**Background**

Home gardeners and orchard owners prune branches that are too thick for one squeeze and often just out of reach. Many have modest hand strength. We want a two-handed telescopic ratchet bypass lopper: a blade that passes a hook, a ratchet that splits a heavy cut into several squeezes, and handles that can be lengthened.

**Goals**

- Cut a 35 mm green branch in at most six squeezes, with no more than 200 N on each grip.
- Measure at most 800 mm overall when shut and at its shortest.
- Let each handle grow by at least 200 mm, in steps of 60 mm or less.
- Weigh no more than 1.8 kg.
- Release each length setting with one gloved thumb, at 20 N or less.
- Last 10,000 cuts. The owner can take up play at the blade with an ordinary spanner.

**Constraints**

- Nothing may bend permanently under 200 N on each grip at full length, even when the jaws are already shut.
- Each handle must hold a 500 N pull along its length, at any setting and throughout its life.
- It works outdoors in rain, sap and grit, from -10 to 40 °C.
- It must hang from an 8 mm peg.
- Volume is 50,000 a year.
- Cost leaving the factory should be about 16 euros, packing excluded.
- We are a garden-tool maker with press, moulding, heat-treatment, grinding and assembly shops. Regular suppliers provide castings, springs, machined and cold-formed parts, wooden and composite parts, forgings, extrusions, fasteners and surface treatment.

# The design

## What 200 N at the hands becomes

Two cases set the sizes, both with the handles at full length and the hand at mid-grip, 760 mm from the driving handle's pivot.

- **Jaws shut.** The hands keep squeezing after the branch has parted, so a stop must take everything.
- **End of a deep ratchet squeeze.** The wood holds the blade while the leverage is highest.

The jaw comes first. With the blade 48.3° open, a round of 42 mm just fits between the blade's 60 mm arc and the hook's 55 mm arc. A 35 mm branch sits 56 mm from the blade pivot.

## More thrust than one handle can give

| Choice | Taken | Rejected | Why it loses |
|---|---|---|---|
| Blade drive | Lever and links | Handle fixed to blade | At the 800 mm limit it gives about 600/50 = 12 to 1 at 50 mm from the pivot, and can't gear up |
| Ratchet | Toothed slot in the blade's tail | Toothed quadrant with driving and holding pawls | More pieces; the wood already holds the blade between squeezes |
| Hook | Blanked plate | Forging | Dies, and more machining for a part that can be flat; the cost aim decides |
| Tube | Oval, 29 x 17 mm | Round, 23 mm with 2 mm wall | Same metal, but 204 MPa against 160, and it needs a key against twist |
| Length lock | Pin in holes | Friction collar | At a friction of 0.15, 500 N needs 3.3 kN of clamping |

The lever turns on the hook and pushes the blade's tail through two links. Retracted and shut, the ratio at 50 mm is 510/30.4 x 45.6/50 = 15. The lengths are hand to lever pivot, then the link thrust's arms about the lever and blade pivots.

## A ratchet in the blade's tail

A 6 mm pin between the links runs in a slot with five notches, 7.7 mm apart. Moving it out from 48 to 78 mm from the blade pivot raises the leverage. At the end of the first squeeze the ratio reaches 510/25.5 x 66.6/50 = 27.

On opening, the links' tails meet a dowel in the lever, and further opening drives the pin to the far notch. When the hands ease, a tension spring draws it over a 30° ramp into the next notch, whose 55° flank takes the thrust. Five notches mean five squeezes at most. The price is that loose or springy wood may not hold the blade while the pin moves.

At full length this squeeze puts 200 x 760/25.5 = 6.0 kN through the links and 6.0 kN x 66.6 mm = 400 N·m on the blade. A round lobe on the blade then meets the lever, before the links can fold flat.

## Shutting on steel

With the jaws shut, the link thrust is 200 x 760/30.4 = 5.0 kN. A stud on the hook takes 5.0 x 45.6/40 = 5.7 kN from the back of the blade. Against a flat edge its 9 mm head would see about 3,450 MPa. A shallow hollow of 4.95 mm radius brings that to about 1,040 MPa, which a hardened head can carry. That takes a yield strength of about 1,040/1.8 = 580 MPa, which cold-headed C10C doesn't have, and a dented stud lets the blade close too far. So the stud is of 23MnB4, hardened to a yield strength of at least 900 MPa; only its tail is then tempered soft for riveting. There is no rubber bumper and no opening spring; the hands do both strokes.

## Keeping blade and hook together

A bypass cut needs a small, lasting gap. The blade's ground face runs on the hook's ground face, with 0.05 mm between them. Two flats key the pivot bolt to the blade, so bolt and nut turn together and the strokes don't work the nut loose. A plain 9.85 mm journal runs in the hook. Wood and links load it with about 12.5 kN, or 12,500/(9.85 x 4.6) = 276 MPa. A wave washer keeps the joint drawn up, and a 13 mm spanner resets it. The lever uses the same bolt.

## Handles that grow but don't twist

At full length the inner tube sees 200 N x 650 mm/812 mm³ = 160 MPa where it leaves the head. Its wall is 2.9 mm at the sides, where bending is highest, and 1.5 mm above and below.

Six holes, 50 mm apart, give 250 mm of travel. A 6 mm pin hangs in a rocking button. It bears hardest on the outer tube's 1.3 mm wall, at 500/(6 x 1.3) = 64 MPa. Acetal liners and a plug guide the slide and also form its end stop.

A grip that is only pressed on would hold about 440 N after creep at 40 °C, and one that slides off can throw someone off balance. So the 4 mm pin at the outer tube's rear, which the plug meets when the handle is shortest, runs on into both walls of the grip's core. Clear of its chamfers it bears on 2 x 4 x 1.7 = 14 mm² of PP. At 20 MPa, which warm PP can take, that adds 280 N, and 440 + 280 = 720 N. The pin alone falls short of 500 N, so the grip's ribs must keep 220 N for life.

Each flat tang is wedged in its tube by two nylon fillers and held by two rivets through everything. Both handles use the same tubes and mouldings, which halves the tooling.

## Pieces, materials and processes

| Pieces | Material | Process | What it asks of the shape |
|---|---|---|---|
| Hook | 42CrMo4, 50 HRC | Blank, ream, harden, grind, zinc plate, bake | Round corners, holes well inside |
| Blade | O1, 55 HRC | Blank, harden, grind, paint, hone | Round tooth roots; bevels start clear of the heel |
| Lever, links | C45, hardened | Blank, harden, plate | Running play in the holes |
| Covers | DC01, 1.5 mm | Press, then pierce | Sloped steps |
| Pivot and link bolts, tail pin, lock pins | 23MnB4 | Cold head, harden, plate; the tail pin's neck is turned | Plain steps |
| Pawl pin | 16MnCr5 | Cold head, case-harden, plate, bake | Thread relief |
| Stud | 23MnB4 | Cold head, harden, temper the tail soft, plate, rivet in place | Tail well away from the head |
| Cover rivet | C10C | Cold head, rivet in place | Soft tail |
| Tubes | 6061-T6 | Extrude, saw, drill, anodise | Walls within two to one |
| Sleeves, fillers | PA6-GF30 | Mould | Crush ribs take up tube scatter |
| Buttons, liners, plugs | Acetal | Mould | Draft, even walls |
| Ferrules; grips | PP; PP core with TPE skin | Mould; overmould | Tapered sockets with ribs |
| Springs | Stainless 301 and 304 | Coil | Button spring never pressed solid |

Lock nuts, washers, the M4 cover bolt, spring pins, tang rivets and drive rivets are bought in standard sizes. Baking keeps hydrogen from the plating bath from cracking hard steel.

## Building from the head outward

1. Rivet the stud into the hook and press the dowel into the lever.
2. On each tang, hold the ferrule forward, lay on the fillers, push on the inner tube and set the rivets. Then slide the ferrule back.
3. Bolt blade and lever to the hook.
4. Stack the ratchet on the back cover, bring it up behind the lever and add the front link. Hook the spring in the open, then close the front cover.
5. Fit sleeves and liners, pin the plugs into the inner tubes and add the outer tubes; drive the rivets.
6. Fit the springs, then the buttons with their lock pins; press in the hinge pins and press on the grips. Then drive the rear pins through grip and tube, until their ends lie below the surface.

## Against the brief

| Target | Verdict |
|---|---|
| 35 mm in six squeezes, 200 N | Jaw met (42 mm). Five notches allow five squeezes if the wood holds the blade; that and the hand force are to be tested in green wood. If the blade springs back, it needs a holding pawl |
| 800 mm shut | Met: 694 mm |
| 200 mm growth, 60 mm steps | Met: 250 mm in 50 mm steps |
| 1.8 kg | Met: about 1.6 kg by estimate, a little over my own aim of 1.5 |
| 20 N release | Not shown yet. At the thumb dimple with the handle unloaded I expect about 9 N at first, 21.5 x 13/20 = 14 N at release; the button spring's turns and free length must be set to give that 21.5 N; to be tested with grit |
| 10,000 cuts | To be tested; the pivots are greased but not sealed. Greased steel joints are usually rated to swing at about 100 MPa, not 276, so wear must be worked out first; a thicker journal may be needed |
| Play taken up by spanner | Met: 13 mm nut |
| No permanent bend at 200 N | To be tested, slams included. The blade is estimated at up to 1,000 MPa; the stud's head needs a yield strength of 580 MPa and its shank sees about 355 MPa, against at least 900 |
| 500 N pull | Open at the grip: lock pin and end stops hold, but the 720 N of an old grip at 40 °C rests on its ribs; their hold on the smallest tube is to be worked out, and to be tested on aged grips. If it is under 220 N, a second pin must go in |
| Rain, sap, -10 to 40 °C | Steel is plated, painted or stainless, but the honed edge is bare and needs oil; to be tested |
| 8 mm peg | Met: 10 mm eye, slightly tapered |
| 16 euros | Not costed; blanked plates, pressed covers and shared handle parts serve it. Parts, labour and tooling must be priced before release |
| 50,000 a year | The processes suit it; mould cavities and assembly times are still to be worked out |

design.py (build123d, millimetres) builds the pieces and their assembly, and ends with product, the parts list, where each made piece names the folder of its shop programs. Its other words: bodies: what moves as one, the first standing still; joins: how the copies of a body hold; joints: a tree, each at 0 in the pose drawn; after: joints that move first; stops: copies that meet at the end of a range; loops: pins that close a linkage; followers: pushed along until they touch; springs: their two ends; order: each copy with the way it comes from, and how far; show: about six seconds of the product at work; stands: false if it is held, hung or bolted down; set: formed after fitting; in_place: wound, tied or threaded where it sits; yearly: how many are made in a year; spec: the ratings, loads, sizes and flows of such a product; turn: leaves its place by turning. Part 1 of 2:

FILE: design.py
from functools import cache
from math import cos, radians, sin, tan

from build123d import *


def polar(length, angle):
    return Vector(length * cos(radians(angle)), length * sin(radians(angle)))


# The head. The blade turns about the origin, on the hook's ground face.
PLATE, LINK_T, COVER_T, GRIND = 5, 2.5, 1.5, 0.1
BLADE_T, HOOK_T = 4 - GRIND, PLATE - GRIND
FACE_GAP, LINK_GAP, PLAY = 0.05, 0.15, 0.2
M8, M4 = 8, 4  # ISO metric coarse threads for ISO 10511 lock nuts
WAVE_WASHER, PAWL_WASHER = (20, 10.5, 0.5), (8, 4.3, 0.5)  # DIN 137 M10, pressed flat, and ISO 7092 M4
PITCH = {M8: 1.25, M4: 0.7}
M8_HEAD, M4_HEAD, PAWL_HEAD = (13, 5.3), (7, 2.8), (10, 3)  # across flats and height, on the back
SHOULDER_D, PAWL_D, PIN_THREAD, RELIEF_D, RELIEF_L = 10, 6, 6.5, 3.1, 1
LINK_BOLT_L, LINK_BOLT_SHANK = 24.5, 13.8
# Each pivot bolt turns with its nut and its blade or lever, which two flats key to it; its journal runs in the hook.
PIVOT_D, JOURNAL_D, KEY_FLATS, PIVOT_HEAD, PIVOT_RELIEF, PIVOT_BOLT_L = 10, 9.85, 8, (19, 3.5), (6.4, 1.25), 21
KEY_PLAY = 0.3  # across the flats, which are headed, in a hole that is punched and coated
TAKE_UP = 0.3  # by which the flats run into the hook and end short of the nut, so that the nut sets the gap
JOURNAL_L = WAVE_WASHER[2] + HOOK_T - TAKE_UP
PIVOT_SHANK = JOURNAL_L + BLADE_T
HOOK_ANGLE, LEVER_ANGLE, CRANK = -10.8, 6.5, -2
LEVER_PIVOT, LEVER_W, LEVER_L, LINK_PIVOT = Vector(14, -49.5), 22, 107.5, Vector(-34, 0)
LINK_W, PAWL, TAIL = 16, polar(48.5, 116.5), Vector(0, -18.5)
LINK_IN = PLATE / 2 + LINK_GAP
LINK_OUT = LINK_IN + LINK_T
PAWL_L = 2 * LINK_OUT + PLAY
TAIL_D, NECK_D = 5, 4  # the tail pin's journals, and its neck for the spring
NECK = (-PAWL_L / 2 - LINK_IN, -PAWL_L / 2 + LINK_IN)
PIN_END = ((RELIEF_D, -PAWL_L - RELIEF_L, -PAWL_L), (M4, -PAWL_L - PIN_THREAD, -PAWL_L - RELIEF_L))

# Stops, as turns from the shut pose. The links swing from a dowel in the lever until the blade's lobe meets the lever.
# Wide open, a horn on the blade, which the links hide when shut, meets the lever's nose.
LINK_SWING, LEVER_OPEN, BLADE_OPEN = (-32, 15), 67.6, 48.3
DOWEL_D, DOWEL_L, DOWEL_ARM, HORN_R, HORN_ANGLE = 5, 10, 11, 5.5, 115
SEAT, SEAT_R = 0.4, 0.55  # depth of the hollows that spread the load of stud and dowel, and their radius over the pin's diameter
DOWEL = LINK_PIVOT - Vector((LINK_W + DOWEL_D) / 2 - SEAT, DOWEL_ARM).rotate(Axis.Z, LINK_SWING[0])
HORN = (LEVER_PIVOT + polar(LEVER_W / 2 + HORN_R, 90 + LEVER_ANGLE + LEVER_OPEN)).rotate(Axis.Z, -BLADE_OPEN)

# Blade. Outlines are clockwise corners: x, y, corner radius, and the radius of the next side if it is curved.
EDGE_CENTRE, EDGE_R, TIP_ANGLE, HEEL_ANGLE = Vector(55.5, 16.5), 60, -30.3, -140
BEVELS, BEVEL_ARC = ((0.02, 25, -133), (0.45, 8, -136)), 125  # honed edge and wide grind: height at the edge, angle, start
TIP, HEEL = (EDGE_CENTRE + polar(EDGE_R, a) for a in (TIP_ANGLE, HEEL_ANGLE))
BLADE = [(-85.7, -3.3, 10.5), (-1, 22.1, 43, -310), (96.5, -9.6, 5), (TIP.X, TIP.Y, 0, EDGE_R), (HEEL.X, HEEL.Y, 5),
         (-7, -22, 12), (-14.6, -18.8, 3), (-50, -20.5, 0), (-60, -23.3, 0), (-85.7, -21.8, 8.5)]
LOBE, LOBE_R = Vector(-58.8, -22), 15
NOTCHES, NOTCH_PITCH, SLOT_ANGLE, SLOT_FLOOR = 5, 7.7, -3.7, 5.2
FLANK, RAMP, NOTCH_R, TOOTH_R = 55, 30, PAWL_D / 2 + 0.05, 1
STUD_D, STUD_H, STUD_ALONG = 9, 4.5, 43
STUD_SHANK, STUD_SET = 7.5, (10.5, 1.5)  # shank, and the head riveted on it

# Hook, with x along its handle.
SOCKET, SHANK_W = Vector(-89, 4), 27
HOLLOW_CENTRE, HOLLOW_R = Vector(52.7, 27.9), 55
HOOK_LAND, HOOK_BEVEL, HOOK_HEEL, HOOK_ARC = 2, 45, -108, 88  # the hollow's bevel, on the back
HOOK_TIP, THROAT = (HOLLOW_CENTRE + polar(HOLLOW_R, a) for a in (-27, -124))
JAW = [(20, SOCKET.Y + SHANK_W / 2, 17), (THROAT.X, THROAT.Y, 16, -HOLLOW_R), (HOOK_TIP.X, HOOK_TIP.Y, 3), (118.5, 5.5, 5, 112),
       (8, -59.5, 13), (0.5, -47, 8), (-14, SOCKET.Y - SHANK_W / 2, 6)]
TANG_W, TANG_L, TANG_RIVETS, TANG_PEG = 19, 70, (-11, -21.5), -50  # the ferrule hides the rivets
RIVET_D, RIVET_HEAD, RIVET_ROLL, RIVET_H = 4, 7.5, 6.5, 1  # DIN 7338 B
SHOULDER_X, SHOULDER_ANGLE = -1.7, 35  # where each tang widens

COVER_H, COVER_R, FLANGE_Y, SEAM, PAD_RAMP = 7, 1.5, -30, 0.3, 33
COVER = [(-90.5, 2.5, 5), (-65, 11.3, 8), (-23.5, 11.3, 13), (-24.5, -9, 4), (-18.5, -13, 6), (-18.5, -28, 9), (-31, -28, 0),
         (-31, -33, 0), (-77, -33, 0), (-77, -28, 0), (-81.5, -28, 6), (-90.8, -12, 3)]
PAD = [(-110, 25, 0), (-69, 25, 0), (-55.5, -9, 2), (-110, -9, 0)]
PAD_H = PLATE / 2 + COVER_T
COVER_BOLT, ANCHOR, ANCHOR_HEAD = Vector(-82.5, -2.5), Vector(-80.5, TAIL.Y), (5.5, 1.2)
ANCHOR_D, ANCHOR_TAIL, ANCHOR_SET, ANCHOR_RIM = 4, 3, (4.5, 1.2), 2
WINDOW_W, WINDOW_FROM, WINDOW_ARC = 12.5, -117, 44.5
PULL_D, PULL_WIRE = 5.1, 0.5  # ratchet spring
PULL_L = LINK_PIVOT.X - ANCHOR.X + (ANCHOR_D + NECK_D) / 2 + PULL_WIRE

# Handles, with x from the ferrule's front toward the head. Ovals are (width, depth).
INNER, INNER_BORE, INNER_END = (29, 17), (23.2, 14), -434  # thickest where it is bent most
OUTER, OUTER_BORE, OUTER_END = (34, 23), (31.4, 20.4), -455
DRAFT, SLIDE_PLAY = 0.5, 0.2
CRUSH, FILLER_CRUSH, FERRULE_CRUSH = 0.15, 0.1, 0.07  # by which the crests of plastic ribs are pressed flat on a tube
RIB_GAP, LEAD_IN = 0.1, 4  # the wall between the ribs stays clear of the tube
CROSS_D, PLUG_PIN_X, PLUG_PIN_L, GRIP_PIN_X, GRIP_PIN_L = 4, 10, 28, 8, 28  # ISO 8752 spring pins, from each tube's rear end
OVERRUN, LOCK_PLAY = 0.1, 0.4  # the slide stops within the play of the first and last lock holes
FERRULE, FERRULE_END, FERRULE_RIM = (34.2, 23.2), 2.5, ((-34.5, 20), (-26.3, 0), (-24.7, -20))
BARB, BARB_X = 0.3, TANG_RIVETS[0] - RIVET_HEAD / 2 - PLAY  # the ferrule's catch behind the first rivet
FLANGE = 1.2  # of fillers and liners, against the tubes' ends
INNER_FRONT = -FERRULE_END - FLANGE
FILLER_RIBS = (INNER_FRONT, *TANG_RIVETS, -31, -40, TANG_PEG, -59, -68)
PLUG_HEAD, PLUG_SPIGOT = INNER_END - OUTER_END - GRIP_PIN_X - OVERRUN, 24
SLEEVE, SLEEVE_L, SLEEVE_X, LIP = (40, 29), 79, -156, 4
OUTER_FRONT = SLEEVE_X + SLEEVE_L / 2 - LIP - FLANGE
HUMP_HALF, HUMP_BOW = 10.8, 240
HUMP_H, HUMP_R, POCKET_FLOOR, CHANNEL_ROOF = 21, 145, 13.2, 14
BUTTON, BUTTON_PROUD, BUTTON_GAP, HINGE_D = (58, 18.4), 0.7, 0.6, 2.5
BUTTON_SWING, BUTTON_HEEL, HINGE_Z, HINGE_L, HINGE_EYE = 8, -19, 16.3, 26, 2.8
LOCK_D, LOCK_X, LOCK_TIP, LOCK_HEAD, RAIL_Z = 6, 19, 6.2, 8.5, 15.2
LOCK_RIM, LOCK_CROWN, LOCK_LIFT, LOCK_PITCH, LOCK_HOLES = 1.3, 0.7, 3.3, 50, 6
TRAVEL = LOCK_PITCH * (LOCK_HOLES - 1)
LINER_L = OUTER_FRONT - (INNER_END + TRAVEL + OVERRUN)
PUSH_X, PUSH_D, PUSH_WIRE, PUSH_L = -13, 7.2, 0.8, 7.5  # button spring
DRIVE_D, DRIVE_L, DRIVE_CLEAR, DRIVE_X = 5, 6, 0.8, (LOCK_X, -12)  # the sleeve's rivets, which end clear of the inner tube
DRIVE_Z = -INNER[1] / 2 - DRIVE_CLEAR - DRIVE_L

# Grip, with x from the outer tube's end. Rows: x, finger side, palm side, half depth
GRIP = [(-34.3, -14, -6, 2.5), (-33.4, -18, -0.5, 5), (-31.5, -21, 5.5, 7.2), (-28.5, -22.7, 11, 9), (-24.5, -23.3, 15, 10.4),
        (-20, -23, 18.3, 11.8), (-14, -21.3, 20.2, 13.4), (-6, -20.5, 21, 14.2), (4, -20.6, 21.4, 14.7), (17, -21.2, 21.7, 15.1),
        (33, -21.7, 21.9, 15.5), (50, -21.9, 22, 15.5), (67, -21.4, 21.6, 15.4), (85, -20.7, 20.6, 15.2), (102, -20.4, 20.3, 15.2),
        (116, -21.3, 20.7, 15.5), (129, -21.6, 21.3, 15.8), (143, -21.2, 21, 15.6)]
BUTT = [(-31, -17.1, -0.5, 4.7), (-24, -17.2, 11.5, 8), (-14, -17.3, 16, 10.2)]  # the hollow behind the tube
GRIP_MOUTH, MOUTH_R = ((142, 25), (132.5, 0), (129, -25)), 2.3
GRIP_GAP, GRIP_WALL, EYE_WALL = 0.3, 1.1, 2
BRIDGE_X, BRIDGE_D = -10, 3  # where the soft pads join, inside the butt
EYE, EYE_D = Vector(-23.5, -10), 10
PALM = [(-15.5, 30, 0), (131.5, 30, 0), (122.5, 2, 1), (88, 2, 25), (70, 9.5, 25), (-14, 9.5, 9)]
FINGERS = [(-16, -4, 12), (72, -4, 25), (89, -8.5, 25), (119.5, -8.5, 1), (117, -30, 0), (-17, -30, 0)]
GROOVES, GROOVE_PITCH, GROOVE_DEPTH = 5, 17.5, 0.9

AT_LEVER = Location(LEVER_PIVOT, (0, 0, LEVER_ANGLE))
AT_SLOT = Location((AT_LEVER * Pos(LINK_PIVOT + PAWL)).position, (0, 0, SLOT_ANGLE))
HOOK_PIVOTS = [Vector(), LEVER_PIVOT.rotate(Axis.Z, -HOOK_ANGLE)]
LEVER_SOCKET = Location((-LEVER_L, 0, 0), (0, 0, CRANK))
BACK = (Vector(BLADE[1][:2]) - Vector(BLADE[0][:2])).normalized()
STUD = Vector(BLADE[0][:2]) + BACK * STUD_ALONG + BACK.rotate(Axis.Z, 90) * (STUD_D / 2 - SEAT)
UP, STANDING = (0, 0, 1), (Align.CENTER, Align.CENTER, Align.MIN)


def at(place, *point):
    return list((place * Pos(*point)).position)


def outline(corners):
    """A face through corners (x, y, corner radius[, radius of the next side])."""
    with BuildSketch() as sketch:
        with BuildLine():
            for here, there in zip(corners, corners[1:] + corners[:1]):
                RadiusArc(here[:2], there[:2], here[3]) if len(here) > 3 else Line(here[:2], there[:2])
        make_face()
        for x, y, radius, *_ in corners:
            if radius:
                fillet(sketch.vertices().sort_by_distance((x, y, 0))[0], radius)
    return sketch.sketch


def oval(size, start, end, grown=0, taper=0):
    """An oval bar along x, grown all round, which widens from start to end by its taper."""
    with BuildPart() as bar:
        for x in (start, end) if taper else (start,):
            more = grown + abs(x - start) * tan(radians(taper))
            with BuildSketch(Plane.YZ.offset(x)):
                Ellipse(size[0] / 2 + more, size[1] / 2 + more)
        loft() if taper else extrude(amount=end - start)
    return bar.part


def flowing(rows, ruled=False):
    """A body along x through oval rows (x, from y, to y, half depth)."""
    with BuildPart() as body:
        for x, low, high, half in rows:
            with BuildSketch(Plane.YZ.offset(x)), Locations(((low + high) / 2, 0)):
                Ellipse((high - low) / 2, half)
        loft(ruled=ruled)
    return body.part


def beyond(arc, x):
    """All that lies between an arc through three points of the plan and the given x."""
    with BuildPart() as cut:
        with BuildSketch():
            with BuildLine():
                ThreePointArc(*arc)
                Polyline(arc[0], (x, arc[0][1]), (x, arc[2][1]), arc[2])
            make_face()
        extrude(amount=30, both=True)
    return cut.part


def stepped(*steps):
    """A round piece along z from lengths (diameter, from, to)."""
    with BuildPart() as piece:
        for diameter, low, high in steps:
            with Locations((0, 0, low)):
                Cylinder(diameter / 2, high - low, align=STANDING)
    return piece.part


def ratchet_slot():
    """Each notch has a steep flank that takes the thrust, and a ramp that leads to the next."""
    apex = polar(NOTCH_R / cos(radians(FLANK + RAMP) / 2), 90 + (FLANK - RAMP) / 2)
    tooth = polar(NOTCH_PITCH * sin(radians(RAMP)) / sin(radians(FLANK + RAMP)), 180 + FLANK)
    corners = []
    for k in reversed(range(NOTCHES)):
        x = apex.X - k * NOTCH_PITCH
        corners += [(x + tooth.X, apex.Y + tooth.Y, TOOTH_R), (x, apex.Y, NOTCH_R)]
    far, near = corners[0][0], NOTCH_R + 0.7
    ramp_end = apex.Y - (near - apex.X) * tan(radians(RAMP))
    return outline([*corners, (near, ramp_end, NOTCH_R), (near, -SLOT_FLOOR, 2.5), (far, -SLOT_FLOOR, 3)])


def keyhole():
    """A hole with two flats, for a pivot bolt."""
    with BuildSketch() as hole:
        Circle(PIVOT_D / 2)
        Rectangle(KEY_FLATS + KEY_PLAY, 2 * PIVOT_D, mode=Mode.INTERSECT)
    return hole.sketch


def seat(centre, d, way):
    """The hollow in an edge for a pin that meets it from that way."""
    with BuildSketch() as hollow, Locations(centre + way * (SEAT_R - 0.5) * d):
        Circle(SEAT_R * d)
    return hollow.sketch


def blade_blank():
    with BuildSketch() as blank:
        add(outline(BLADE))
        with Locations(LOBE):
            Circle(LOBE_R)
        SlotCenterPoint(HORN + polar(8, HORN_ANGLE), HORN, 2 * HORN_R)
        for corner, radius in ((LOBE - (LOBE_R, 1), 3.5), (LOBE + (LOBE_R, 0), 3.5), (HORN + (3, 8), 2)):
            fillet(blank.vertices().sort_by_distance(corner)[0], radius)
        add([keyhole(), AT_SLOT * ratchet_slot(), seat(STUD, STUD_D, BACK.rotate(Axis.Z, 90))], mode=Mode.SUBTRACT)
    return blank.sketch


def make_blade():
    with BuildPart() as blade:
        extrude(blade_blank(), BLADE_T, dir=UP)
        for height, angle, start in BEVELS:
            rise, top = tan(radians(angle)), BLADE_T + 0.5
            with BuildSketch(Plane(EDGE_CENTRE, polar(1, start), polar(1, start - 90))):
                Polygon((EDGE_R + 1, height - rise), (EDGE_R + 1, top), (EDGE_R - (top - height) / rise, top), align=None)
            revolve(axis=Axis(EDGE_CENTRE, UP), revolution_arc=BEVEL_ARC, mode=Mode.SUBTRACT)
    return blade.part


def tang(width):
    """Clockwise corners of a tang, from its ferrule's front, whose shoulders widen to that width."""
    half = [(SHOULDER_X + (width - TANG_W) / 2 / tan(radians(SHOULDER_ANGLE)), width / 2, 3), (SHOULDER_X, TANG_W / 2, 2), (-TANG_L, TANG_W / 2, 3)]
    return [(x, side * y, radius) for side in (-1, 1) for x, y, radius in half[::-side]]


def hook_blank():
    shank = [(SOCKET.X + x, SOCKET.Y + y, radius) for x, y, radius in tang(SHANK_W)]
    with BuildSketch() as blank:
        add(outline(shank + JAW))
        with Locations(HOOK_PIVOTS):
            Circle(PIVOT_D / 2 - 0.5, mode=Mode.SUBTRACT)
        with Locations(STUD.rotate(Axis.Z, -HOOK_ANGLE)):
            Circle((STUD_SHANK + 0.1) / 2, mode=Mode.SUBTRACT)
    return blank.sketch


def make_hook():
    with BuildPart() as hook:
        extrude(hook_blank(), -HOOK_T, dir=UP)
        with Locations(HOOK_PIVOTS):
            Hole(PIVOT_D / 2)
        with Locations([SOCKET + (x, 0) for x in (*TANG_RIVETS, TANG_PEG)]):
            Hole((RIVET_D + PLAY) / 2)
        with BuildSketch(Plane(HOLLOW_CENTRE, polar(1, HOOK_HEEL), polar(1, HOOK_HEEL - 90))):
            drop = tan(radians(HOOK_BEVEL))
            Polygon((HOLLOW_R - 1, drop - HOOK_LAND), (HOLLOW_R - 1, -PLATE), (HOLLOW_R + (PLATE - HOOK_LAND) / drop, -PLATE), align=None)
        revolve(axis=Axis(HOLLOW_CENTRE, UP), revolution_arc=HOOK_ARC, mode=Mode.SUBTRACT)
    return hook.part


def lever_blank():
    half = LEVER_W / 2
    rear = [(*at(LEVER_SOCKET, x, y)[:2], radius) for x, y, radius in tang(LEVER_W)]
    with BuildSketch() as blank:
        add(outline([(0, half, 0, half), (half, 0, 0, half), (0, -half, 0), *rear]))
        add(keyhole(), mode=Mode.SUBTRACT)
        with Locations(LINK_PIVOT):
            Circle((SHOULDER_D + PLAY) / 2, mode=Mode.SUBTRACT)
    return blank.sketch


def make_lever():
    with BuildPart() as lever:
        extrude(lever_blank(), PLATE / 2, both=True)
        for centre, size in ((COVER_BOLT, M4 + PLAY), (DOWEL, DOWEL_D)):
            with Locations(centre):
                Hole(size / 2)
        with Locations([LEVER_SOCKET * Pos(x, 0) for x in (*TANG_RIVETS, TANG_PEG)]):
            Hole((RIVET_D + PLAY) / 2)
    return lever.part


def make_link():
    """A bell crank: its long arm carries the pawl pin, the spring pulls its tail, and the tail's rear edge meets the dowel."""
    with BuildPart() as link:
        with BuildSketch() as plan:
            for end in (PAWL, TAIL):
                SlotCenterPoint(end / 2, end, LINK_W)
            fillet(plan.vertices().sort_by_distance((-LINK_W / 2, -2, 0))[0], 10)
            add(seat((DOWEL - LINK_PIVOT).rotate(Axis.Z, -LINK_SWING[0]), DOWEL_D, Vector(-1, 0)), mode=Mode.SUBTRACT)
            for centre, pin in (((0, 0), SHOULDER_D), (PAWL, PAWL_D), (TAIL, TAIL_D)):
                with Locations(centre):
                    Circle((pin + PLAY) / 2, mode=Mode.SUBTRACT)
        extrude(amount=LINK_T)
    return link.part


def cover_form(inset):
    """The solid under the cover's outer face, or under a face that lies inset below it."""
    top, sunk = COVER_H - inset, COVER_H - PAD_H
    with BuildPart() as pad:
        with BuildSketch(Plane.XY.offset(top - sunk)):
            add(outline(PAD))
            offset(amount=1 + inset * tan(radians(PAD_RAMP / 2)), kind=Kind.INTERSECTION)
        extrude(amount=sunk + 0.5)
        draft(pad.faces().sort_by(Axis.Z)[1:-1], Plane.XY.offset(top - sunk), PAD_RAMP - 90)
    with BuildPart() as form:
        with Locations((-55, FLANGE_Y + inset, top)):
            Box(96, 50 - inset, top + 10, align=(Align.CENTER, Align.MIN, Align.MAX))
        fillet(form.edges().filter_by(Axis.X).group_by(Axis.Z)[-1].sort_by(Axis.Y)[0], COVER_R + COVER_T - inset)
        add(pad.part, mode=Mode.SUBTRACT)
        for z, radius in ((top - sunk, 1.5 + inset), (top, 1.5 + COVER_T - inset)):
            level = form.edges().filter_by_position(Axis.Z, z - 0.01, z + 0.01)
            fillet([e for e in level if -100 < e.center().X < -45 and -20 < e.center().Y < 15], radius)
    return form.part


def cover_holes(bolt, rivet):
    with BuildSketch() as holes:
        for centre, size in ((LINK_PIVOT, bolt + PLAY), (COVER_BOLT, M4 + PLAY), (ANCHOR, rivet + PLAY)):
            with Locations(centre):
                Circle(size / 2)
        with BuildLine(mode=Mode.PRIVATE) as swing:
            CenterArc(LINK_PIVOT, TAIL.length, WINDOW_FROM, WINDOW_ARC)
        SlotArc(swing.edge(), WINDOW_W)
    return holes.sketch


def make_front_cover(bolt=M8, rivet=ANCHOR_HEAD[0]):
    with BuildPart() as cover:
        with BuildSketch(Plane.XY.offset(SEAM / 2)):
            add(outline(COVER))
        extrude(amount=COVER_H)
        add(cover_form(0), mode=Mode.INTERSECT)
        add(cover_form(COVER_T), mode=Mode.SUBTRACT)
        extrude(cover_holes(bolt, rivet), COVER_H + 1, dir=UP, mode=Mode.SUBTRACT)
    return cover.part


def make_back_cover():
    return mirror(make_front_cover(SHOULDER_D, ANCHOR_TAIL), Plane.XY)


def hexagon(flats, height):
    """A hexagon on z = 0 with chamfered corners."""
    with BuildPart() as head:
        Cylinder(0.6 * flats, height, align=STANDING)
        chamfer(head.edges().filter_by(GeomType.CIRCLE), 0.11 * flats)
        with BuildSketch():
            RegularPolygon(flats / 2, 6, major_radius=False)
        extrude(amount=height, mode=Mode.INTERSECT)
    return head.part


def make_bolt(head, *steps):
    with BuildPart() as bolt:
        add(hexagon(*head))
        add(stepped(*steps))
        chamfer(bolt.edges().sort_by(Axis.Z)[0], 0.5)
    return bolt.part

def make_pivot_bolt():
    neck, end = PIVOT_RELIEF[0], -PIVOT_SHANK - PIVOT_RELIEF[1]
    with BuildPart() as bolt:
        add(stepped((PIVOT_HEAD[0], 0, PIVOT_HEAD[1]), (JOURNAL_D, -PIVOT_SHANK, 0), (neck, end, -PIVOT_SHANK), (M8, -PIVOT_BOLT_L, end)))
        fillet(bolt.edges().sort_by(Axis.Z)[-1], 1)
        chamfer(bolt.edges().sort_by(Axis.Z)[0], 0.5)
        with Locations([(side * (KEY_FLATS + 2) / 2, 0, -PIVOT_SHANK) for side in (1, -1)]):
            Box(2, PIVOT_D, PIVOT_SHANK - JOURNAL_L, align=STANDING, mode=Mode.SUBTRACT)
    return bolt.part


def make_link_bolt():
    """Its nut draws the front cover against the shoulder, so that the links stay free."""
    return make_bolt(M8_HEAD, (SHOULDER_D, COVER_T - 2 * COVER_H, 0), (M8, -LINK_BOLT_L, 0))


def make_pawl_pin():
    """Its nut draws a washer against the shoulder, over a relief, and leaves the pin free to roll."""
    return make_bolt(PAWL_HEAD, (PAWL_D, -PAWL_L, 0), *PIN_END)

def make_tail_pin():
    """Its nut seats on the shoulder too, so that it can't pinch the links on the lever."""
    return make_bolt(M4_HEAD, (TAIL_D, NECK[1], 0), (NECK_D, *NECK), (TAIL_D, -PAWL_L, NECK[0]), *PIN_END)


def make_ratchet_spring():
    coil = PULL_D - PULL_WIRE
    with BuildPart() as spring:
        with Locations((0, 0, coil - PULL_WIRE / 2)):
            add(make_ring(PULL_D, coil - PULL_WIRE, PULL_L - 2 * coil + PULL_WIRE))
        with Locations([(0, 0, z) for z in (coil / 2, PULL_L - coil / 2)]):
            Torus(coil / 2 - 0.01, PULL_WIRE / 2, rotation=(90, 0, 0))
        with Locations([(coil / 2, 0, z) for z in (0.75 * coil, PULL_L - 0.75 * coil)]):
            Cylinder(0.4 * PULL_WIRE, coil / 2)
    return spring.part


def make_stop_stud():
    """Hardened at head and shank; only its tail is tempered soft, for riveting."""
    with BuildPart() as stud:
        add(stepped((STUD_D, 0, STUD_H), (STUD_SHANK, -HOOK_T, 0), (STUD_SET[0], -HOOK_T - STUD_SET[1], -HOOK_T)))
        fillet([stud.edges().sort_by(Axis.Z)[k] for k in (0, -1)], 0.6)
    return stud.part


def make_cover_rivet():
    """The spring's anchor, set in the back cover alone; the front cover slips over its head and steadies it."""
    shoulder, back = COVER_T - 2 * COVER_H, -2 * COVER_H
    with BuildPart() as rivet:
        add(dome(*ANCHOR_HEAD))
        add(stepped((ANCHOR_HEAD[0], -ANCHOR_RIM, 0), (ANCHOR_D, shoulder, 0), (ANCHOR_TAIL, back, shoulder),
                    (ANCHOR_SET[0], back - ANCHOR_SET[1], back)))
    return rivet.part


def make_lock_nut(thread, flats, body, height):
    with BuildPart() as nut:
        add(hexagon(flats, body))
        with Locations((0, 0, body)):
            Cone(0.47 * flats, 0.4 * flats, height - body, align=STANDING)
        Hole(thread / 2)
    return nut.part


def dome(across, height):
    with BuildPart() as cap:
        radius = (across ** 2 / 4 + height ** 2) / (2 * height)
        with Locations((0, 0, height - radius)):
            Sphere(radius)
        split(bisect_by=Plane.XY)
    return cap.part


def make_tang_rivet():
    """A semi-tubular rivet about its middle, with its tail rolled over."""
    half = INNER[1] / 2
    with BuildPart() as rivet:
        add(stepped((RIVET_HEAD, half, half + RIVET_H), (RIVET_D, -half, half), (RIVET_ROLL, -half - RIVET_H, -half)))
        add(stepped((0.7 * RIVET_D, -half - RIVET_H, 3 - half)), mode=Mode.SUBTRACT)
    return rivet.part


def make_sleeve_rivet():
    with BuildPart() as rivet:
        add(stepped((DRIVE_D, -DRIVE_L, 0)))
        add(dome(1.8 * DRIVE_D, 0.6 * DRIVE_D))
    return rivet.part


def make_ring(outside, bore, length):
    with BuildPart() as ring:
        Cylinder(outside / 2, length, align=STANDING)
        Hole(bore / 2)
    return ring.part


def make_pin(d, length, wall):
    with BuildPart() as pin:
        Cylinder(d / 2, length)
        chamfer(pin.edges().filter_by(GeomType.CIRCLE), 0.1 * d)
        Hole(d / 2 - wall)
    return pin.part


def make_lock_pin():
    with BuildPart() as pin:
        add(stepped((LOCK_D, LOCK_TIP - RAIL_Z, 0), (LOCK_HEAD, 0, LOCK_RIM)))
        chamfer(pin.edges().sort_by(Axis.Z)[0], 0.4)
        with Locations((0, 0, LOCK_RIM)):
            add(dome(LOCK_HEAD, LOCK_CROWN))
    return pin.part


def cross_hole(x, z=0, d=CROSS_D):
    """A hole along y."""
    with BuildPart() as hole, Locations((x, 0, z)):
        Cylinder(d / 2, 3 * SLEEVE[0], rotation=(90, 0, 0))
    return hole.part


def tube(size, bore, length, holes):
    """An oval tube from x = 0 backward, with holes (x, 1 in the top wall or -1 in the bottom one, diameter)."""
    with BuildPart() as piece:
        add(oval(size, -length, 0))
        add(oval(bore, -length, 0), mode=Mode.SUBTRACT)
        for x, side, d in holes:
            with Locations((x, 0, side * size[1] / 2)):
                Cylinder(d / 2, size[1], mode=Mode.SUBTRACT)
    return piece.part


INNER_HOLES = [(x - INNER_FRONT, side, d) for x, side, d in (
    *((x, side, RIVET_D + PLAY) for x in TANG_RIVETS for side in (1, -1)),
    *((SLEEVE_X + LOCK_X - k * LOCK_PITCH, 1, LOCK_D + LOCK_PLAY) for k in range(LOCK_HOLES)))]
OUTER_HOLES = [(x - OUTER_FRONT, side, d) for x, side, d in (
    (SLEEVE_X + LOCK_X, 1, LOCK_D + PLAY), *((SLEEVE_X + x, -1, DRIVE_D) for x in DRIVE_X),
    *((OUTER_END + GRIP_PIN_X, side, CROSS_D) for side in (1, -1)))]


def make_inner_tube():
    return tube(INNER, INNER_BORE, INNER_FRONT - INNER_END, INNER_HOLES) - cross_hole(INNER_END + PLUG_PIN_X - INNER_FRONT)


def make_outer_tube():
    return tube(OUTER, OUTER_BORE, OUTER_FRONT - OUTER_END, OUTER_HOLES)


def round_oval(size, angles, out):
    """Points round an oval, which stand so far outside it."""
    a, b = size[0] / 2, size[1] / 2
    return [Vector(a * p.X, b * p.Y) + Vector(b * p.X, a * p.Y).normalized() * out for p in (polar(1, angle) for angle in angles)]


def crush_ribs(size, floor, mouth, angles, radius=1.7, crush=CRUSH):
    """Round ribs along a drafted socket, which grip an oval tube of that size and lead it in at the mouth."""
    way = 1 if mouth > floor else -1
    with BuildPart() as ribs:
        with BuildSketch(Plane.YZ.offset(floor)), Locations(round_oval(size, angles, radius - crush)):
            Circle(radius)
        extrude(amount=mouth - floor)
        add(oval(size, mouth - way * LEAD_IN, mouth + way, -2 * CRUSH, 12), mode=Mode.SUBTRACT)
    return ribs.part


def half_shell(front, rear):
    """The drafted room for one of two halves, from just above their middle plane."""
    with BuildPart() as room:
        with BuildSketch(Plane.XY.offset(PLAY)), Locations(((front + rear) / 2, 0)):
            Rectangle(front - rear, 2 * OUTER[0])
        extrude(amount=OUTER[1], taper=DRAFT)
    return room.part


def make_filler():
    """One of two halves that wedge the flat tang in the oval bore. Its peg places it on the tang, and its flange stops the tube."""
    nose = LEAD_IN - TANG_L
    with BuildPart() as filler:
        add(oval(INNER, INNER_FRONT, 0, -0.3))
        add(oval(INNER_BORE, nose, INNER_FRONT, -0.05))
        add(oval(INNER_BORE, nose, -TANG_L - 1, -0.05, -6))
        with BuildSketch(Plane.YZ.offset(INNER_FRONT)), Locations(round_oval(INNER_BORE, (30, 150), FILLER_CRUSH - 1)):
            Circle(1)
        extrude(amount=nose + LEAD_IN - INNER_FRONT)
        add(half_shell(-FERRULE_END, -TANG_L), mode=Mode.INTERSECT)
        Box(3 * TANG_L, TANG_W + 0.1, PLATE, mode=Mode.SUBTRACT)
        with BuildSketch(Plane.XY.offset(PLATE / 2 + 2)):
            for front, rear in zip(FILLER_RIBS, FILLER_RIBS[1:]):
                with Locations(((front + rear) / 2, 0)):
                    Rectangle(front - rear - 2.5, INNER[0])
            with Locations([(x, 0) for x in TANG_RIVETS]):
                Circle(RIVET_HEAD / 2, mode=Mode.SUBTRACT)
        extrude(amount=PLATE, mode=Mode.SUBTRACT)
        with Locations([(x, 0) for x in TANG_RIVETS]):
            Hole((RIVET_D + PLAY) / 2)
        with Locations((TANG_PEG, 0)):
            add(stepped((RIVET_D + 0.1, 0.5, PLATE / 2)))
    return filler.part


def ferrule_windows():
    """Two windows in the ferrule's end, over which its barbs are moulded."""
    with BuildPart() as windows:
        with BuildSketch(Plane.YZ.offset(BARB_X)), Locations([(0, side * INNER[1] / 2) for side in (1, -1)]):
            Rectangle(RIVET_D, 2 * RIVET_H + 0.4)
        extrude(amount=1 - BARB_X, taper=-DRAFT - 0.1)
    return windows.part


def make_ferrule():
    """Its slot lets it stand forward on the shank while the rivets are set; two channels then pass over them, and snap behind the first."""
    roof = INNER[1] / 2 + RIVET_H
    with BuildPart() as socket:
        add(oval(INNER, -FERRULE_END, -41, RIB_GAP, DRAFT + 0.2))
        add(crush_ribs(INNER, -FERRULE_END, FERRULE_RIM[2][0], range(45, 360, 90), 0.8, FERRULE_CRUSH), mode=Mode.SUBTRACT)
        with BuildSketch(Plane.YZ.offset(-FERRULE_END)):
            RectangleRounded(RIVET_HEAD + 1, 2 * roof, 0.4)
        extrude(amount=-38, taper=-DRAFT - 0.1)
        with BuildSketch(Plane.XZ), Locations((BARB_X, roof - BARB)):
            Polygon((0, 0), (0, 1), (-4, 1), (-0.5, 0.02), align=None)
        barb = extrude(amount=RIVET_D / 2 - 0.2, both=True, mode=Mode.PRIVATE)
        add([barb, mirror(barb, Plane.XY, mode=Mode.PRIVATE)], mode=Mode.SUBTRACT)
    with BuildPart() as ferrule:
        add(oval(FERRULE, 0, -40, 0, DRAFT + 0.1))
        fillet(ferrule.faces().sort_by(Axis.X)[-1].edges(), 2)
        add([socket.part, ferrule_windows(), beyond(FERRULE_RIM, -45)], mode=Mode.SUBTRACT)
        Box(2 * FERRULE_END + 1, SHANK_W + PLAY, PLATE + PLAY, mode=Mode.SUBTRACT)
    return ferrule.part


def make_liner():
    """One of two half shells in the outer tube's mouth: the slide's front bearing, and the stop that the plug's head meets all round."""
    with BuildPart() as liner:
        add(oval(OUTER, 0, FLANGE + 1, -0.3))
        add(oval(OUTER_BORE, -LINER_L - 1, 0, -0.05))
        add(oval(INNER, -LINER_L - 2, FLANGE + 2, SLIDE_PLAY), mode=Mode.SUBTRACT)
        add(half_shell(FLANGE, -LINER_L), mode=Mode.INTERSECT)
        with Locations([(SLEEVE_X + x - OUTER_FRONT, 0) for x in DRIVE_X]):
            Hole(LOCK_D / 2 + 0.5)
    return liner.part


def plug_hollow():
    """Its hollow, and the seats at its rear that meet the grip's pin."""
    with BuildPart() as hollow:
        add(oval(INNER_BORE, PLUG_SPIGOT, -PLUG_HEAD, -2.1, DRAFT))
        add(oval(OUTER_BORE, -2.7, -PLUG_HEAD, -2.5, DRAFT))
        with Locations((-PLUG_HEAD, 0)):
            Cylinder(CROSS_D / 2, GRIP_PIN_L)
    return hollow.part


def plug_blank():
    """Its head slides in the outer tube."""
    with BuildPart() as plug:
        for size, under, end, lead in ((OUTER_BORE, SLIDE_PLAY, -PLUG_HEAD, -2), (INNER_BORE, 0.1, PLUG_SPIGOT, 2)):
            add(oval(size, 0, end - lead, -under))
            add(oval(size, end - lead, end, -under, -15))
        add(plug_hollow(), mode=Mode.SUBTRACT)
    return plug.part


def make_plug():
    return plug_blank() - cross_hole(PLUG_PIN_X)


def arch(height):
    """All that lies under the arched top of the sleeve's hump, raised to that height."""
    with BuildPart() as drum, Locations((0, 0, height - HUMP_R)):
        Cylinder(HUMP_R, SLEEVE[0], rotation=(90, 0, 0))
    return drum.part


def sleeve_bore():
    """Ribs centre the outer tube all along it; the two lowest bear the thrust when the rivets are driven."""
    floor, mouth = SLEEVE_L / 2 - LIP, -SLEEVE_L / 2
    return oval(OUTER, floor, mouth - 1, RIB_GAP, DRAFT) - crush_ribs(OUTER, floor, mouth + 1, (0, 50, 130, 180, 255, 285))


def sleeve_channels(end):
    """Two channels over the bore, from the rear (-1) or front (1) end, that core out the hump"""
    with BuildPart() as channels:
        with BuildSketch(Plane.YZ.offset(end * SLEEVE_L / 2)), Locations([(y, CHANNEL_ROOF) for y in (-5.1, 5.1)]):
            RectangleRounded(8.2, 10, 1, align=(Align.CENTER, Align.MAX))
        extrude(amount=-end * 11, taper=1)
        with BuildSketch():
            SlotOverall(*(v + 2 * BUTTON_GAP + 3.4 for v in BUTTON))
        extrude(amount=HUMP_H, mode=Mode.SUBTRACT)
    return channels.part


def make_sleeve():
    half, narrow = SLEEVE_L / 2, HUMP_HALF
    with BuildPart() as hump:
        with BuildSketch(Plane.XY.offset(8)):
            end = half + 5
            add(outline([(-end, narrow, 0, HUMP_BOW), (end, narrow, 0), (end, -narrow, 0, HUMP_BOW), (-end, -narrow, 0)]))
        extrude(amount=HUMP_H - 7)
        draft(hump.faces().filter_by(GeomType.CYLINDER), Plane.XY.offset(8), 13)
        add(arch(HUMP_H), mode=Mode.INTERSECT)
        fillet(hump.faces().sort_by(Axis.Z)[-1].edges().sort_by(SortBy.LENGTH)[-2:], 1.2)
        Box(SLEEVE_L, 60, 60, mode=Mode.INTERSECT)
        for end in (0, -1):
            fillet(hump.faces().sort_by(Axis.X)[end].edges().sort_by(Axis.Z)[1:], 0.6)
    with BuildPart() as sleeve:
        add(oval(SLEEVE, -half, half))
        fillet(sleeve.edges().filter_by(GeomType.ELLIPSE), 0.9)
        add(hump.part)
        with Locations([(x, 0, DRIVE_Z) for x in DRIVE_X]):
            Cylinder(DRIVE_D + 0.5, 3, align=STANDING)
        add([sleeve_bore(), sleeve_channels(-1), sleeve_channels(1)], mode=Mode.SUBTRACT)
        add(oval(INNER, 0, half + 1, SLIDE_PLAY), mode=Mode.SUBTRACT)
        with BuildSketch(Plane.XY.offset(POCKET_FLOOR)):
            SlotOverall(*(v + 2 * BUTTON_GAP for v in BUTTON))
        extrude(amount=10, taper=-1, mode=Mode.SUBTRACT)
        with BuildSketch(Plane.XY.offset(POCKET_FLOOR)):  # room for the button's rear, guide for the lock pin, seat for the spring
            SlotOverall(*(v + BUTTON_GAP for v in BUTTON))
            with Locations((BUTTON_HEEL + 0.5, 0)):
                Rectangle(BUTTON[0], SLEEVE[0], align=(Align.MIN, Align.CENTER), mode=Mode.SUBTRACT)
            for x, size in ((LOCK_X, LOCK_D + 0.3), (PUSH_X, PUSH_D + 0.6)):
                with Locations((x, 0)):
                    Circle(size / 2)
        extrude(amount=-6, mode=Mode.SUBTRACT)
        with Locations([(x, 0, DRIVE_Z) for x in DRIVE_X]):
            Cylinder(DRIVE_D / 2, DRIVE_L, align=STANDING, mode=Mode.SUBTRACT)
        add(cross_hole(0, HINGE_Z, HINGE_D), mode=Mode.SUBTRACT)
    return sleeve.part


def button_underside(raised=0):
    """What is cut from under the button, so that it rests on its front and rocks onto its rear."""
    lug, rear = HINGE_Z - POCKET_FLOOR, BUTTON_HEEL
    clear = HINGE_Z - lug / cos(radians(BUTTON_SWING)) - rear * tan(radians(BUTTON_SWING))
    with BuildPart() as under:
        with BuildSketch(Plane.XZ), Locations((0, raised)):
            Polygon((60, -30), (60, POCKET_FLOOR), (-lug * tan(radians(BUTTON_SWING / 2)), POCKET_FLOOR),
                    (rear, clear), (-60, clear), (-60, -30), align=None)
        extrude(amount=50, both=True)
    return under.part


def lock_slot():
    """A T-slot across the button, in which the lock pin's head hangs."""
    with BuildPart() as slot:
        with BuildSketch(Plane.XZ), Locations((LOCK_X, RAIL_Z)):
            Rectangle(LOCK_HEAD + 1.2, 2.8, align=(Align.CENTER, Align.MIN))
            Rectangle(LOCK_D + 0.9, HINGE_Z - POCKET_FLOOR, align=(Align.CENTER, Align.MAX))
        extrude(amount=50, both=True)
    return slot.part


def make_button():
    top, perch = HUMP_H + BUTTON_PROUD, OUTER[1] / 2 + PUSH_L
    with BuildPart() as hollow:
        with BuildSketch(Plane.XY.offset(POCKET_FLOOR)):
            SlotOverall(BUTTON[0] - 4, BUTTON[1] - 4)
        extrude(amount=8, taper=1)
        add(arch(top - 2), mode=Mode.INTERSECT)
        with Locations((LOCK_X, 0, HINGE_Z)):
            Box(LOCK_HEAD + 4, BUTTON[1], 20, mode=Mode.SUBTRACT)
    with BuildPart() as button:
        with BuildSketch(Plane.XY.offset(POCKET_FLOOR)):
            SlotOverall(*BUTTON)
        extrude(amount=10, taper=1)
        add(arch(top), mode=Mode.INTERSECT)
        fillet(button.faces().sort_by(Axis.Z)[-1].edges(), 1.2)
        add(hollow.part, mode=Mode.SUBTRACT)
        add(button_underside(), mode=Mode.SUBTRACT)
        add(lock_slot(), mode=Mode.SUBTRACT)
        with Locations((PUSH_X, 0)):
            add(stepped((PUSH_D + 1, perch, perch + 1), (PUSH_D - 2 * PUSH_WIRE - 1.2, perch - 2.5, perch)))
        with Locations((-20, 0, top + 28.2)):
            Sphere(30, rotation=(90, 0, 0), mode=Mode.SUBTRACT)  # thumb dimple
        add(cross_hole(0, HINGE_Z, HINGE_EYE), mode=Mode.SUBTRACT)
    return button.part


@cache
def grip_body():
    """The outside of the whole grip, with its finger grooves."""
    with BuildPart() as grip:
        add(flowing(GRIP))
        add(beyond(GRIP_MOUTH, 150), mode=Mode.SUBTRACT)
        fillet(grip.faces().sort_by(Axis.X)[-1].edges(), MOUTH_R)
        for x in (k * GROOVE_PITCH for k in range(GROOVES)):
            _, low, high, half = min(GRIP, key=lambda row: abs(row[0] - x))
            waist = [(x + dx, low + GROOVE_DEPTH - out, high + out, half + 0.25 + out) for dx, out in ((-6, 2.2), (0, 0), (6, 2.2))]
            with Locations((x, -17.5)):
                band = Box(11, 26, 40, mode=Mode.PRIVATE)
            add(band - flowing(waist), mode=Mode.SUBTRACT)
    return grip.part


def grip_socket(wall=0):
    """The drafted hollow of the grip's core, or the core's outside where the skin lies on it."""
    a, b = (v / 2 + GRIP_GAP for v in OUTER)
    flare = 150 * tan(radians(DRAFT))
    rows = [*BUTT, (0, -a, a, b), (150, -a - flare, a + flare, b + flare)]
    return flowing([(x - wall * (k == 0), low - wall, high + wall, half + wall) for k, (x, low, high, half) in enumerate(rows)], ruled=True)


@cache
def grip_bore():
    """The hollow, with a hole for the pin that holds the grip on the tube, less ten ribs that grip the tube and two that stop it."""
    with BuildPart() as bore:
        add(grip_socket())
        add(crush_ribs(OUTER, BUTT[0][0] - 1, 125, range(0, 360, 36)), mode=Mode.SUBTRACT)
        with BuildSketch(), Locations((GRIP_PIN_X, 0)):
            Circle(CROSS_D / 2 + PLAY)
        extrude(amount=20, taper=-DRAFT, both=True)
        with Locations([(-15, 2, z) for z in (-11, 11)]):
            Box(30, 1.4, 7, mode=Mode.SUBTRACT)
    return bore.part


@cache
def grip_soft():
    """Where the grip is soft: over the core's wall at palm and fingers, and through a hole under each pad."""
    with BuildPart() as soft:
        with BuildSketch():
            add([outline(PALM), outline(FINGERS)])
        extrude(amount=20, both=True)
        add(grip_socket(GRIP_WALL), mode=Mode.SUBTRACT)
        add(cross_hole(BRIDGE_X, d=BRIDGE_D))
    return soft.part


def grip_bridge():
    front, side = EYE.X + EYE_D / 2 + EYE_WALL, EYE.Y + EYE_D / 2 + EYE_WALL
    with BuildPart() as bridge:
        extrude(outline([(-40, side + 1, 0), (front, side, 6), (front, -30, 0), (-40, -30, 0)]), 15, both=True)
        with Locations((BRIDGE_X + BRIDGE_D, 0)):
            Box(30, 2 * OUTER[0], BRIDGE_D + 0.4, align=(Align.MAX, Align.CENTER, Align.CENTER))
    return bridge.part


def grip_eye():
    with BuildPart() as eye:
        with BuildSketch(), Locations(EYE):
            Circle(EYE_D / 2)
        extrude(amount=15, taper=-1, both=True)
    return eye.part


def make_grip_core():
    with BuildPart() as core:
        add(grip_body())
        add(grip_soft(), mode=Mode.SUBTRACT)
        add(grip_bore(), mode=Mode.SUBTRACT)
        add(grip_eye(), mode=Mode.SUBTRACT)
    return core.part


def make_grip_skin():
    with BuildPart() as skin:
        add(grip_body())
        add(grip_soft(), mode=Mode.INTERSECT)
        add((grip_bore() & grip_bridge()) - grip_eye())
    return skin.part


FLIP, ACROSS = Rot(180, 0, 0), Rot(90, 0, 0)
head = Pos(0, 0, HOOK_T / 2 - DRIVE_Z + 0.6 * DRIVE_D)
lever = head * AT_LEVER * Pos(0, 0, FACE_GAP + PLATE / 2)

link = lever * Pos(LINK_PIVOT)
pivots = [p * Pos(0, 0, -HOOK_T - WAVE_WASHER[2]) for p in (head, head * AT_LEVER)]
big_nuts = [head * Pos(0, 0, FACE_GAP + BLADE_T), lever * Pos(0, 0, PLATE / 2), link * Pos(0, 0, COVER_H)]
pawl_seat = link * Pos(PAWL + (0, 0, PAWL_L / 2))
small_nuts = [pawl_seat * Pos(0, 0, PAWL_WASHER[2]), link * Pos(TAIL + (0, 0, PAWL_L / 2)), lever * Pos(COVER_BOLT + (0, 0, PAD_H))]
handles = [head * Rot(0, 0, HOOK_ANGLE) * Pos(SOCKET - (0, 0, HOOK_T / 2)), lever * LEVER_SOCKET]
outward = [handles[0], handles[1] * FLIP]
halves = [h * side for h in handles for side in (Pos(), FLIP)]
sleeves = [h * Pos(SLEEVE_X, 0) for h in handles]

if __name__ == "__main__":
    def copies(piece, places):
        return [place * piece for place in places]

    assembly = Compound(children=[
        head * Rot(0, 0, HOOK_ANGLE) * make_hook(),  # Hook-1
        head * Pos(STUD) * make_stop_stud(),  # Stop stud-1
        head * Pos(0, 0, FACE_GAP) * make_blade(),  # Blade-1
        lever * make_lever(),  # Lever-1
        *copies(make_ring(*WAVE_WASHER), pivots),  # Washer
        *copies(make_pivot_bolt(), [p * FLIP for p in pivots]),  # Pivot bolt
        link * FLIP * Pos(0, 0, COVER_H) * make_link_bolt(),  # Link bolt-1
        *copies(make_lock_nut(M8, 13, 6.8, 9.2), big_nuts),  # Pivot nut
        *copies(make_link(), [link * Pos(0, 0, z) for z in (-LINK_OUT, LINK_IN)]),  # Link
        link * Pos(PAWL) * FLIP * Pos(0, 0, PAWL_L / 2) * make_pawl_pin(),  # Pawl pin-1
        pawl_seat * make_ring(*PAWL_WASHER),  # Pawl washer-1
        link * Pos(TAIL) * FLIP * Pos(0, 0, PAWL_L / 2) * make_tail_pin(),  # Tail pin-1
        lever * Pos(DOWEL) * make_pin(DOWEL_D, DOWEL_L, 1.2),  # Dowel-1
        *copies(make_lock_nut(M4, 7, 3.2, 5), small_nuts),  # Small nut
        lever * make_front_cover(),  # Front cover-1
        lever * make_back_cover(),  # Back cover-1
        lever * Pos(COVER_BOLT) * FLIP * Pos(0, 0, PAD_H) * make_bolt(M4_HEAD, (M4, -14, 0)),  # Cover bolt-1
        lever * Pos(ANCHOR) * Pos(0, 0, COVER_H) * make_cover_rivet(),  # Cover rivet-1
        lever * Pos(ANCHOR - ((ANCHOR_D + PULL_WIRE) / 2, 0)) * Plane.YZ.location * make_ratchet_spring(),  # Ratchet spring-1
        *copies(make_ferrule(), outward),  # Ferrule
        *copies(make_filler(), halves),  # Filler
        *copies(make_inner_tube(), [h * Pos(INNER_FRONT, 0) for h in handles]),  # Inner tube
        *copies(make_tang_rivet(), [h * Pos(x, 0) for h in handles for x in TANG_RIVETS]),  # Tang rivet
        *copies(make_plug(), [h * Pos(INNER_END, 0) for h in handles]),  # Plug
        *copies(make_pin(CROSS_D, PLUG_PIN_L, 0.8), [h * Pos(INNER_END + PLUG_PIN_X, 0) * ACROSS for h in handles]),  # Plug pin
        *copies(make_outer_tube(), [h * Pos(OUTER_FRONT, 0) for h in handles]),  # Outer tube
        *copies(make_liner(), [h * Pos(OUTER_FRONT, 0) for h in halves]),  # Liner
        *copies(make_sleeve(), sleeves),  # Sleeve
        *copies(make_sleeve_rivet(), [s * Pos(x, 0, DRIVE_Z) * FLIP for s in sleeves for x in DRIVE_X]),  # Sleeve rivet
        *copies(make_button(), sleeves),  # Button
        *copies(make_pin(HINGE_D, HINGE_L, 0.45), [s * Pos(0, 0, HINGE_Z) * ACROSS for s in sleeves]),  # Hinge pin
        *copies(make_lock_pin(), [s * Pos(LOCK_X, 0, RAIL_Z) for s in sleeves]),  # Lock pin
        *copies(make_ring(PUSH_D, PUSH_D - 2 * PUSH_WIRE, PUSH_L), [s * Pos(PUSH_X, 0, OUTER[1] / 2) for s in sleeves]),  # Button spring
        *copies(make_grip_core(), [h * Pos(OUTER_END, 0) for h in outward]),  # Grip core
        *copies(make_grip_skin(), [h * Pos(OUTER_END, 0) for h in outward]),  # Grip skin
        *copies(make_pin(CROSS_D, GRIP_PIN_L, 0.8), [h * Pos(OUTER_END + GRIP_PIN_X, 0) for h in handles]),  # Grip pin
    ])


def made(folder, material, finish="zinc steel", **more):
    return {"folder": folder, "material": material, "finish": finish, **more}


def thread(d, start, end):
    return {"male": True, "d": d, "pitch": PITCH[d], "from": [0, 0, start], "to": [0, 0, end]}


def hinge(name, on, place, axis=UP, **more):
    return {"name": name, "type": "hinge", "on": on, "moves": name, "at": at(place), "axis": axis, **more}


def put(way, *names, travel=30):
    return [{"put": [name], "from": list(way), "travel": travel} for name in names]


DOWN, SIDES = (0, 0, -1), ("upper", "lower")
SLOT_RUN, SLOT_OPEN, PAWL_LIFT = (NOTCHES - 1) * NOTCH_PITCH, 29.5, 2.4


def handle(n):
    """Bodies, joins, joints, stops, springs and order of the upper (1) or lower (2) telescopic handle."""
    side, base, sleeve = SIDES[n - 1], ("frame", "lever")[n - 1], sleeves[n - 1]
    rear, across = -Plane(sleeve).x_dir, -Plane(sleeve).y_dir
    ferrule, inner, plug, plug_pin, outer, shell, button, pin, lock, spring, core, skin, grip_pin = (f"{name}-{n}" for name in (
        "Ferrule", "Inner tube", "Plug", "Plug pin", "Outer tube", "Sleeve", "Button", "Hinge pin", "Lock pin",
        "Button spring", "Grip core", "Grip skin", "Grip pin"))
    fillers, rivets, liners, drives = ([f"{name}-{2 * n - k}" for k in (1, 0)] for name in ("Filler", "Tang rivet", "Liner", "Sleeve rivet"))
    slide, rocker, bolt, ends = f"{side} handle", f"{side} button", f"{side} lock", (-OVERRUN, TRAVEL + OVERRUN)
    return {
        "fixed": [ferrule, inner, plug, plug_pin, *fillers, *rivets],
        "bodies": {slide: [outer, shell, *liners, *drives, pin, spring, core, skin, grip_pin], rocker: [button], bolt: [lock]},
        "joins": [[ferrule, rivets[0], "snap"], [core, outer, "press"], [shell, outer, "press"], [skin, core, "overmould"],
                  *([r, inner, "stake"] for r in rivets), *([d, shell, "press"] for d in drives),
                  [plug_pin, plug, "press"], [grip_pin, outer, "press"], [pin, shell, "press"]],
        "joints": [{"name": slide, "type": "slide", "on": base, "moves": slide, "at": at(sleeve), "axis": list(rear), "range": ends,
                    "after": {rocker: BUTTON_SWING}, "holds_by": [lock, inner]},
                   hinge(rocker, slide, sleeve * Pos(0, 0, HINGE_Z), list(across), range=[0, BUTTON_SWING]),
                   {"name": bolt, "type": "slide", "on": slide, "moves": bolt, "at": at(sleeve, LOCK_X, 0, POCKET_FLOOR), "axis": UP,
                    "range": [0, LOCK_LIFT]}],
        "stops": [{"joint": slide, "at": ends[0], "between": [plug, grip_pin]}, {"joint": slide, "at": ends[1], "between": [plug, liners[0]]},
                  *({"joint": rocker, "at": a, "between": [button, shell]} for a in (0, BUTTON_SWING))],
        "followers": [{"joint": bolt, "between": [lock, button], "pushed": True}],
        "springs": [{"copy": spring, "from": [slide, at(sleeve, PUSH_X, 0, OUTER[1] / 2)],
                     "to": [rocker, at(sleeve, PUSH_X, 0, OUTER[1] / 2 + PUSH_L)]}],
        "riveting": [*put(rear, ferrule, travel=80), *({**step, "aside": {ferrule: list(rear * -32)}} for step in (
            *put(UP, fillers[0]), *put(DOWN, fillers[1]), *put(rear, inner, travel=80), *put(UP, *rivets[::-1])))],
        "order": [*put(rear, shell, travel=340), *({"put": [half], "path": [list(rear * 80), [0, 0, z]]} for half, z in zip(liners, (20, -20))),
                  *put(rear, plug), *put(across, plug_pin), *put(rear, outer, travel=350), *put(DOWN, *drives), *put(UP, spring),
                  {"group": rocker, "steps": [{"put": [button]}, *put(across, lock)]}, *put(UP, f"@{rocker}"), *put(across, pin),
                  {"group": f"{side} grip", "steps": [{"put": [core]}, *put(rear, skin, travel=180)]},
                  *put(rear, f"@{side} grip", travel=150), *put(UP, grip_pin)]}


def pose(swing, notch, seconds, lift=0):
    return {"move": {"link": swing, "pawl.slide": notch * NOTCH_PITCH, "pawl.turn": lift}, "seconds": seconds}


def both(joint, value, seconds):
    return {"move": {f"{side} {joint}": value for side in SIDES}, "seconds": seconds}


def ratchet_step(notch, start, end):
    """The hands ease, the pin rides over a tooth and drops into the notch, and the hands squeeze again."""
    return [pose(start + 9, notch + 0.55, 0.15, PAWL_LIFT), pose(start, notch + 0.35, 0.1, PAWL_LIFT),
            pose(start, notch, 0.1), pose(end, notch, 0.45)]


upper, lower = handle(1), handle(2)
RED = "#f5484c plastic"
product = {
    "name": "Telescopic ratchet bypass lopper",
    "yearly": 50000,
    "stands": False,
    "spec": {"size": [700, None, None], "grams": 1500,
             "loads": [{"joint": "lever", "newtons": 200}, *({"joint": f"{side} handle", "newtons": 500} for side in SIDES)]},
    "pieces": {
        "Hook": made("hook", "alloy steel 42CrMo4"),
        "Blade": made("blade", "tool steel O1", "#353538 paint"),
        "Lever": made("lever", "steel C45"),
        "Link": made("link", "steel C45"),
        "Front cover": made("front_cover", "steel DC01"),
        "Back cover": made("back_cover", "steel DC01"),
        "Stop stud": made("stop_stud", "bolt steel 23MnB4", set=True),
        "Cover rivet": made("cover_rivet", "cold-heading steel C10C", set=True),
        "Pivot bolt": made("pivot_bolt", "bolt steel 23MnB4", threads=[thread(M8, -PIVOT_SHANK - PIVOT_RELIEF[1], -PIVOT_BOLT_L)]),
        "Link bolt": made("link_bolt", "bolt steel 23MnB4", threads=[thread(M8, -LINK_BOLT_SHANK, -LINK_BOLT_L)]),
        "Pawl pin": made("pawl_pin", "case-hardening steel 16MnCr5", threads=[thread(M4, -PAWL_L - RELIEF_L, -PAWL_L - PIN_THREAD)]),
        "Tail pin": made("tail_pin", "bolt steel 23MnB4", threads=[thread(M4, -PAWL_L - RELIEF_L, -PAWL_L - PIN_THREAD)]),
        "Ratchet spring": made("ratchet_spring", "stainless spring steel 301", "stainless steel"),
        "Ferrule": made("ferrule", "PP", RED),
        "Filler": made("filler", "PA6-GF30", "black plastic"),
        "Inner tube": made("inner_tube", "aluminium 6061-T6", "aluminium"),
        "Outer tube": made("outer_tube", "aluminium 6061-T6", "aluminium"),
        "Plug": made("plug", "acetal (POM)", "black plastic"),
        "Liner": made("liner", "acetal (POM)", "black plastic"),
        "Sleeve": made("sleeve", "PA6-GF30", RED),
        "Button": made("button", "acetal (POM)", "#a4a8ad plastic"),
        "Lock pin": made("lock_pin", "bolt steel 23MnB4"),
        "Button spring": made("button_spring", "stainless steel 304", "stainless steel"),
        "Grip core": made("grip_core", "PP", "#d0cdcd plastic"),
        "Grip skin": made("grip_skin", "TPE", "#fa5f58 plastic"),
        "Pivot nut": {"bought": "ISO7040 M8", "finish": "zinc steel"},
        "Small nut": {"bought": "ISO10511 M4", "finish": "zinc steel"},
        "Washer": {"bought": "DIN137 M10", "finish": "zinc steel"},
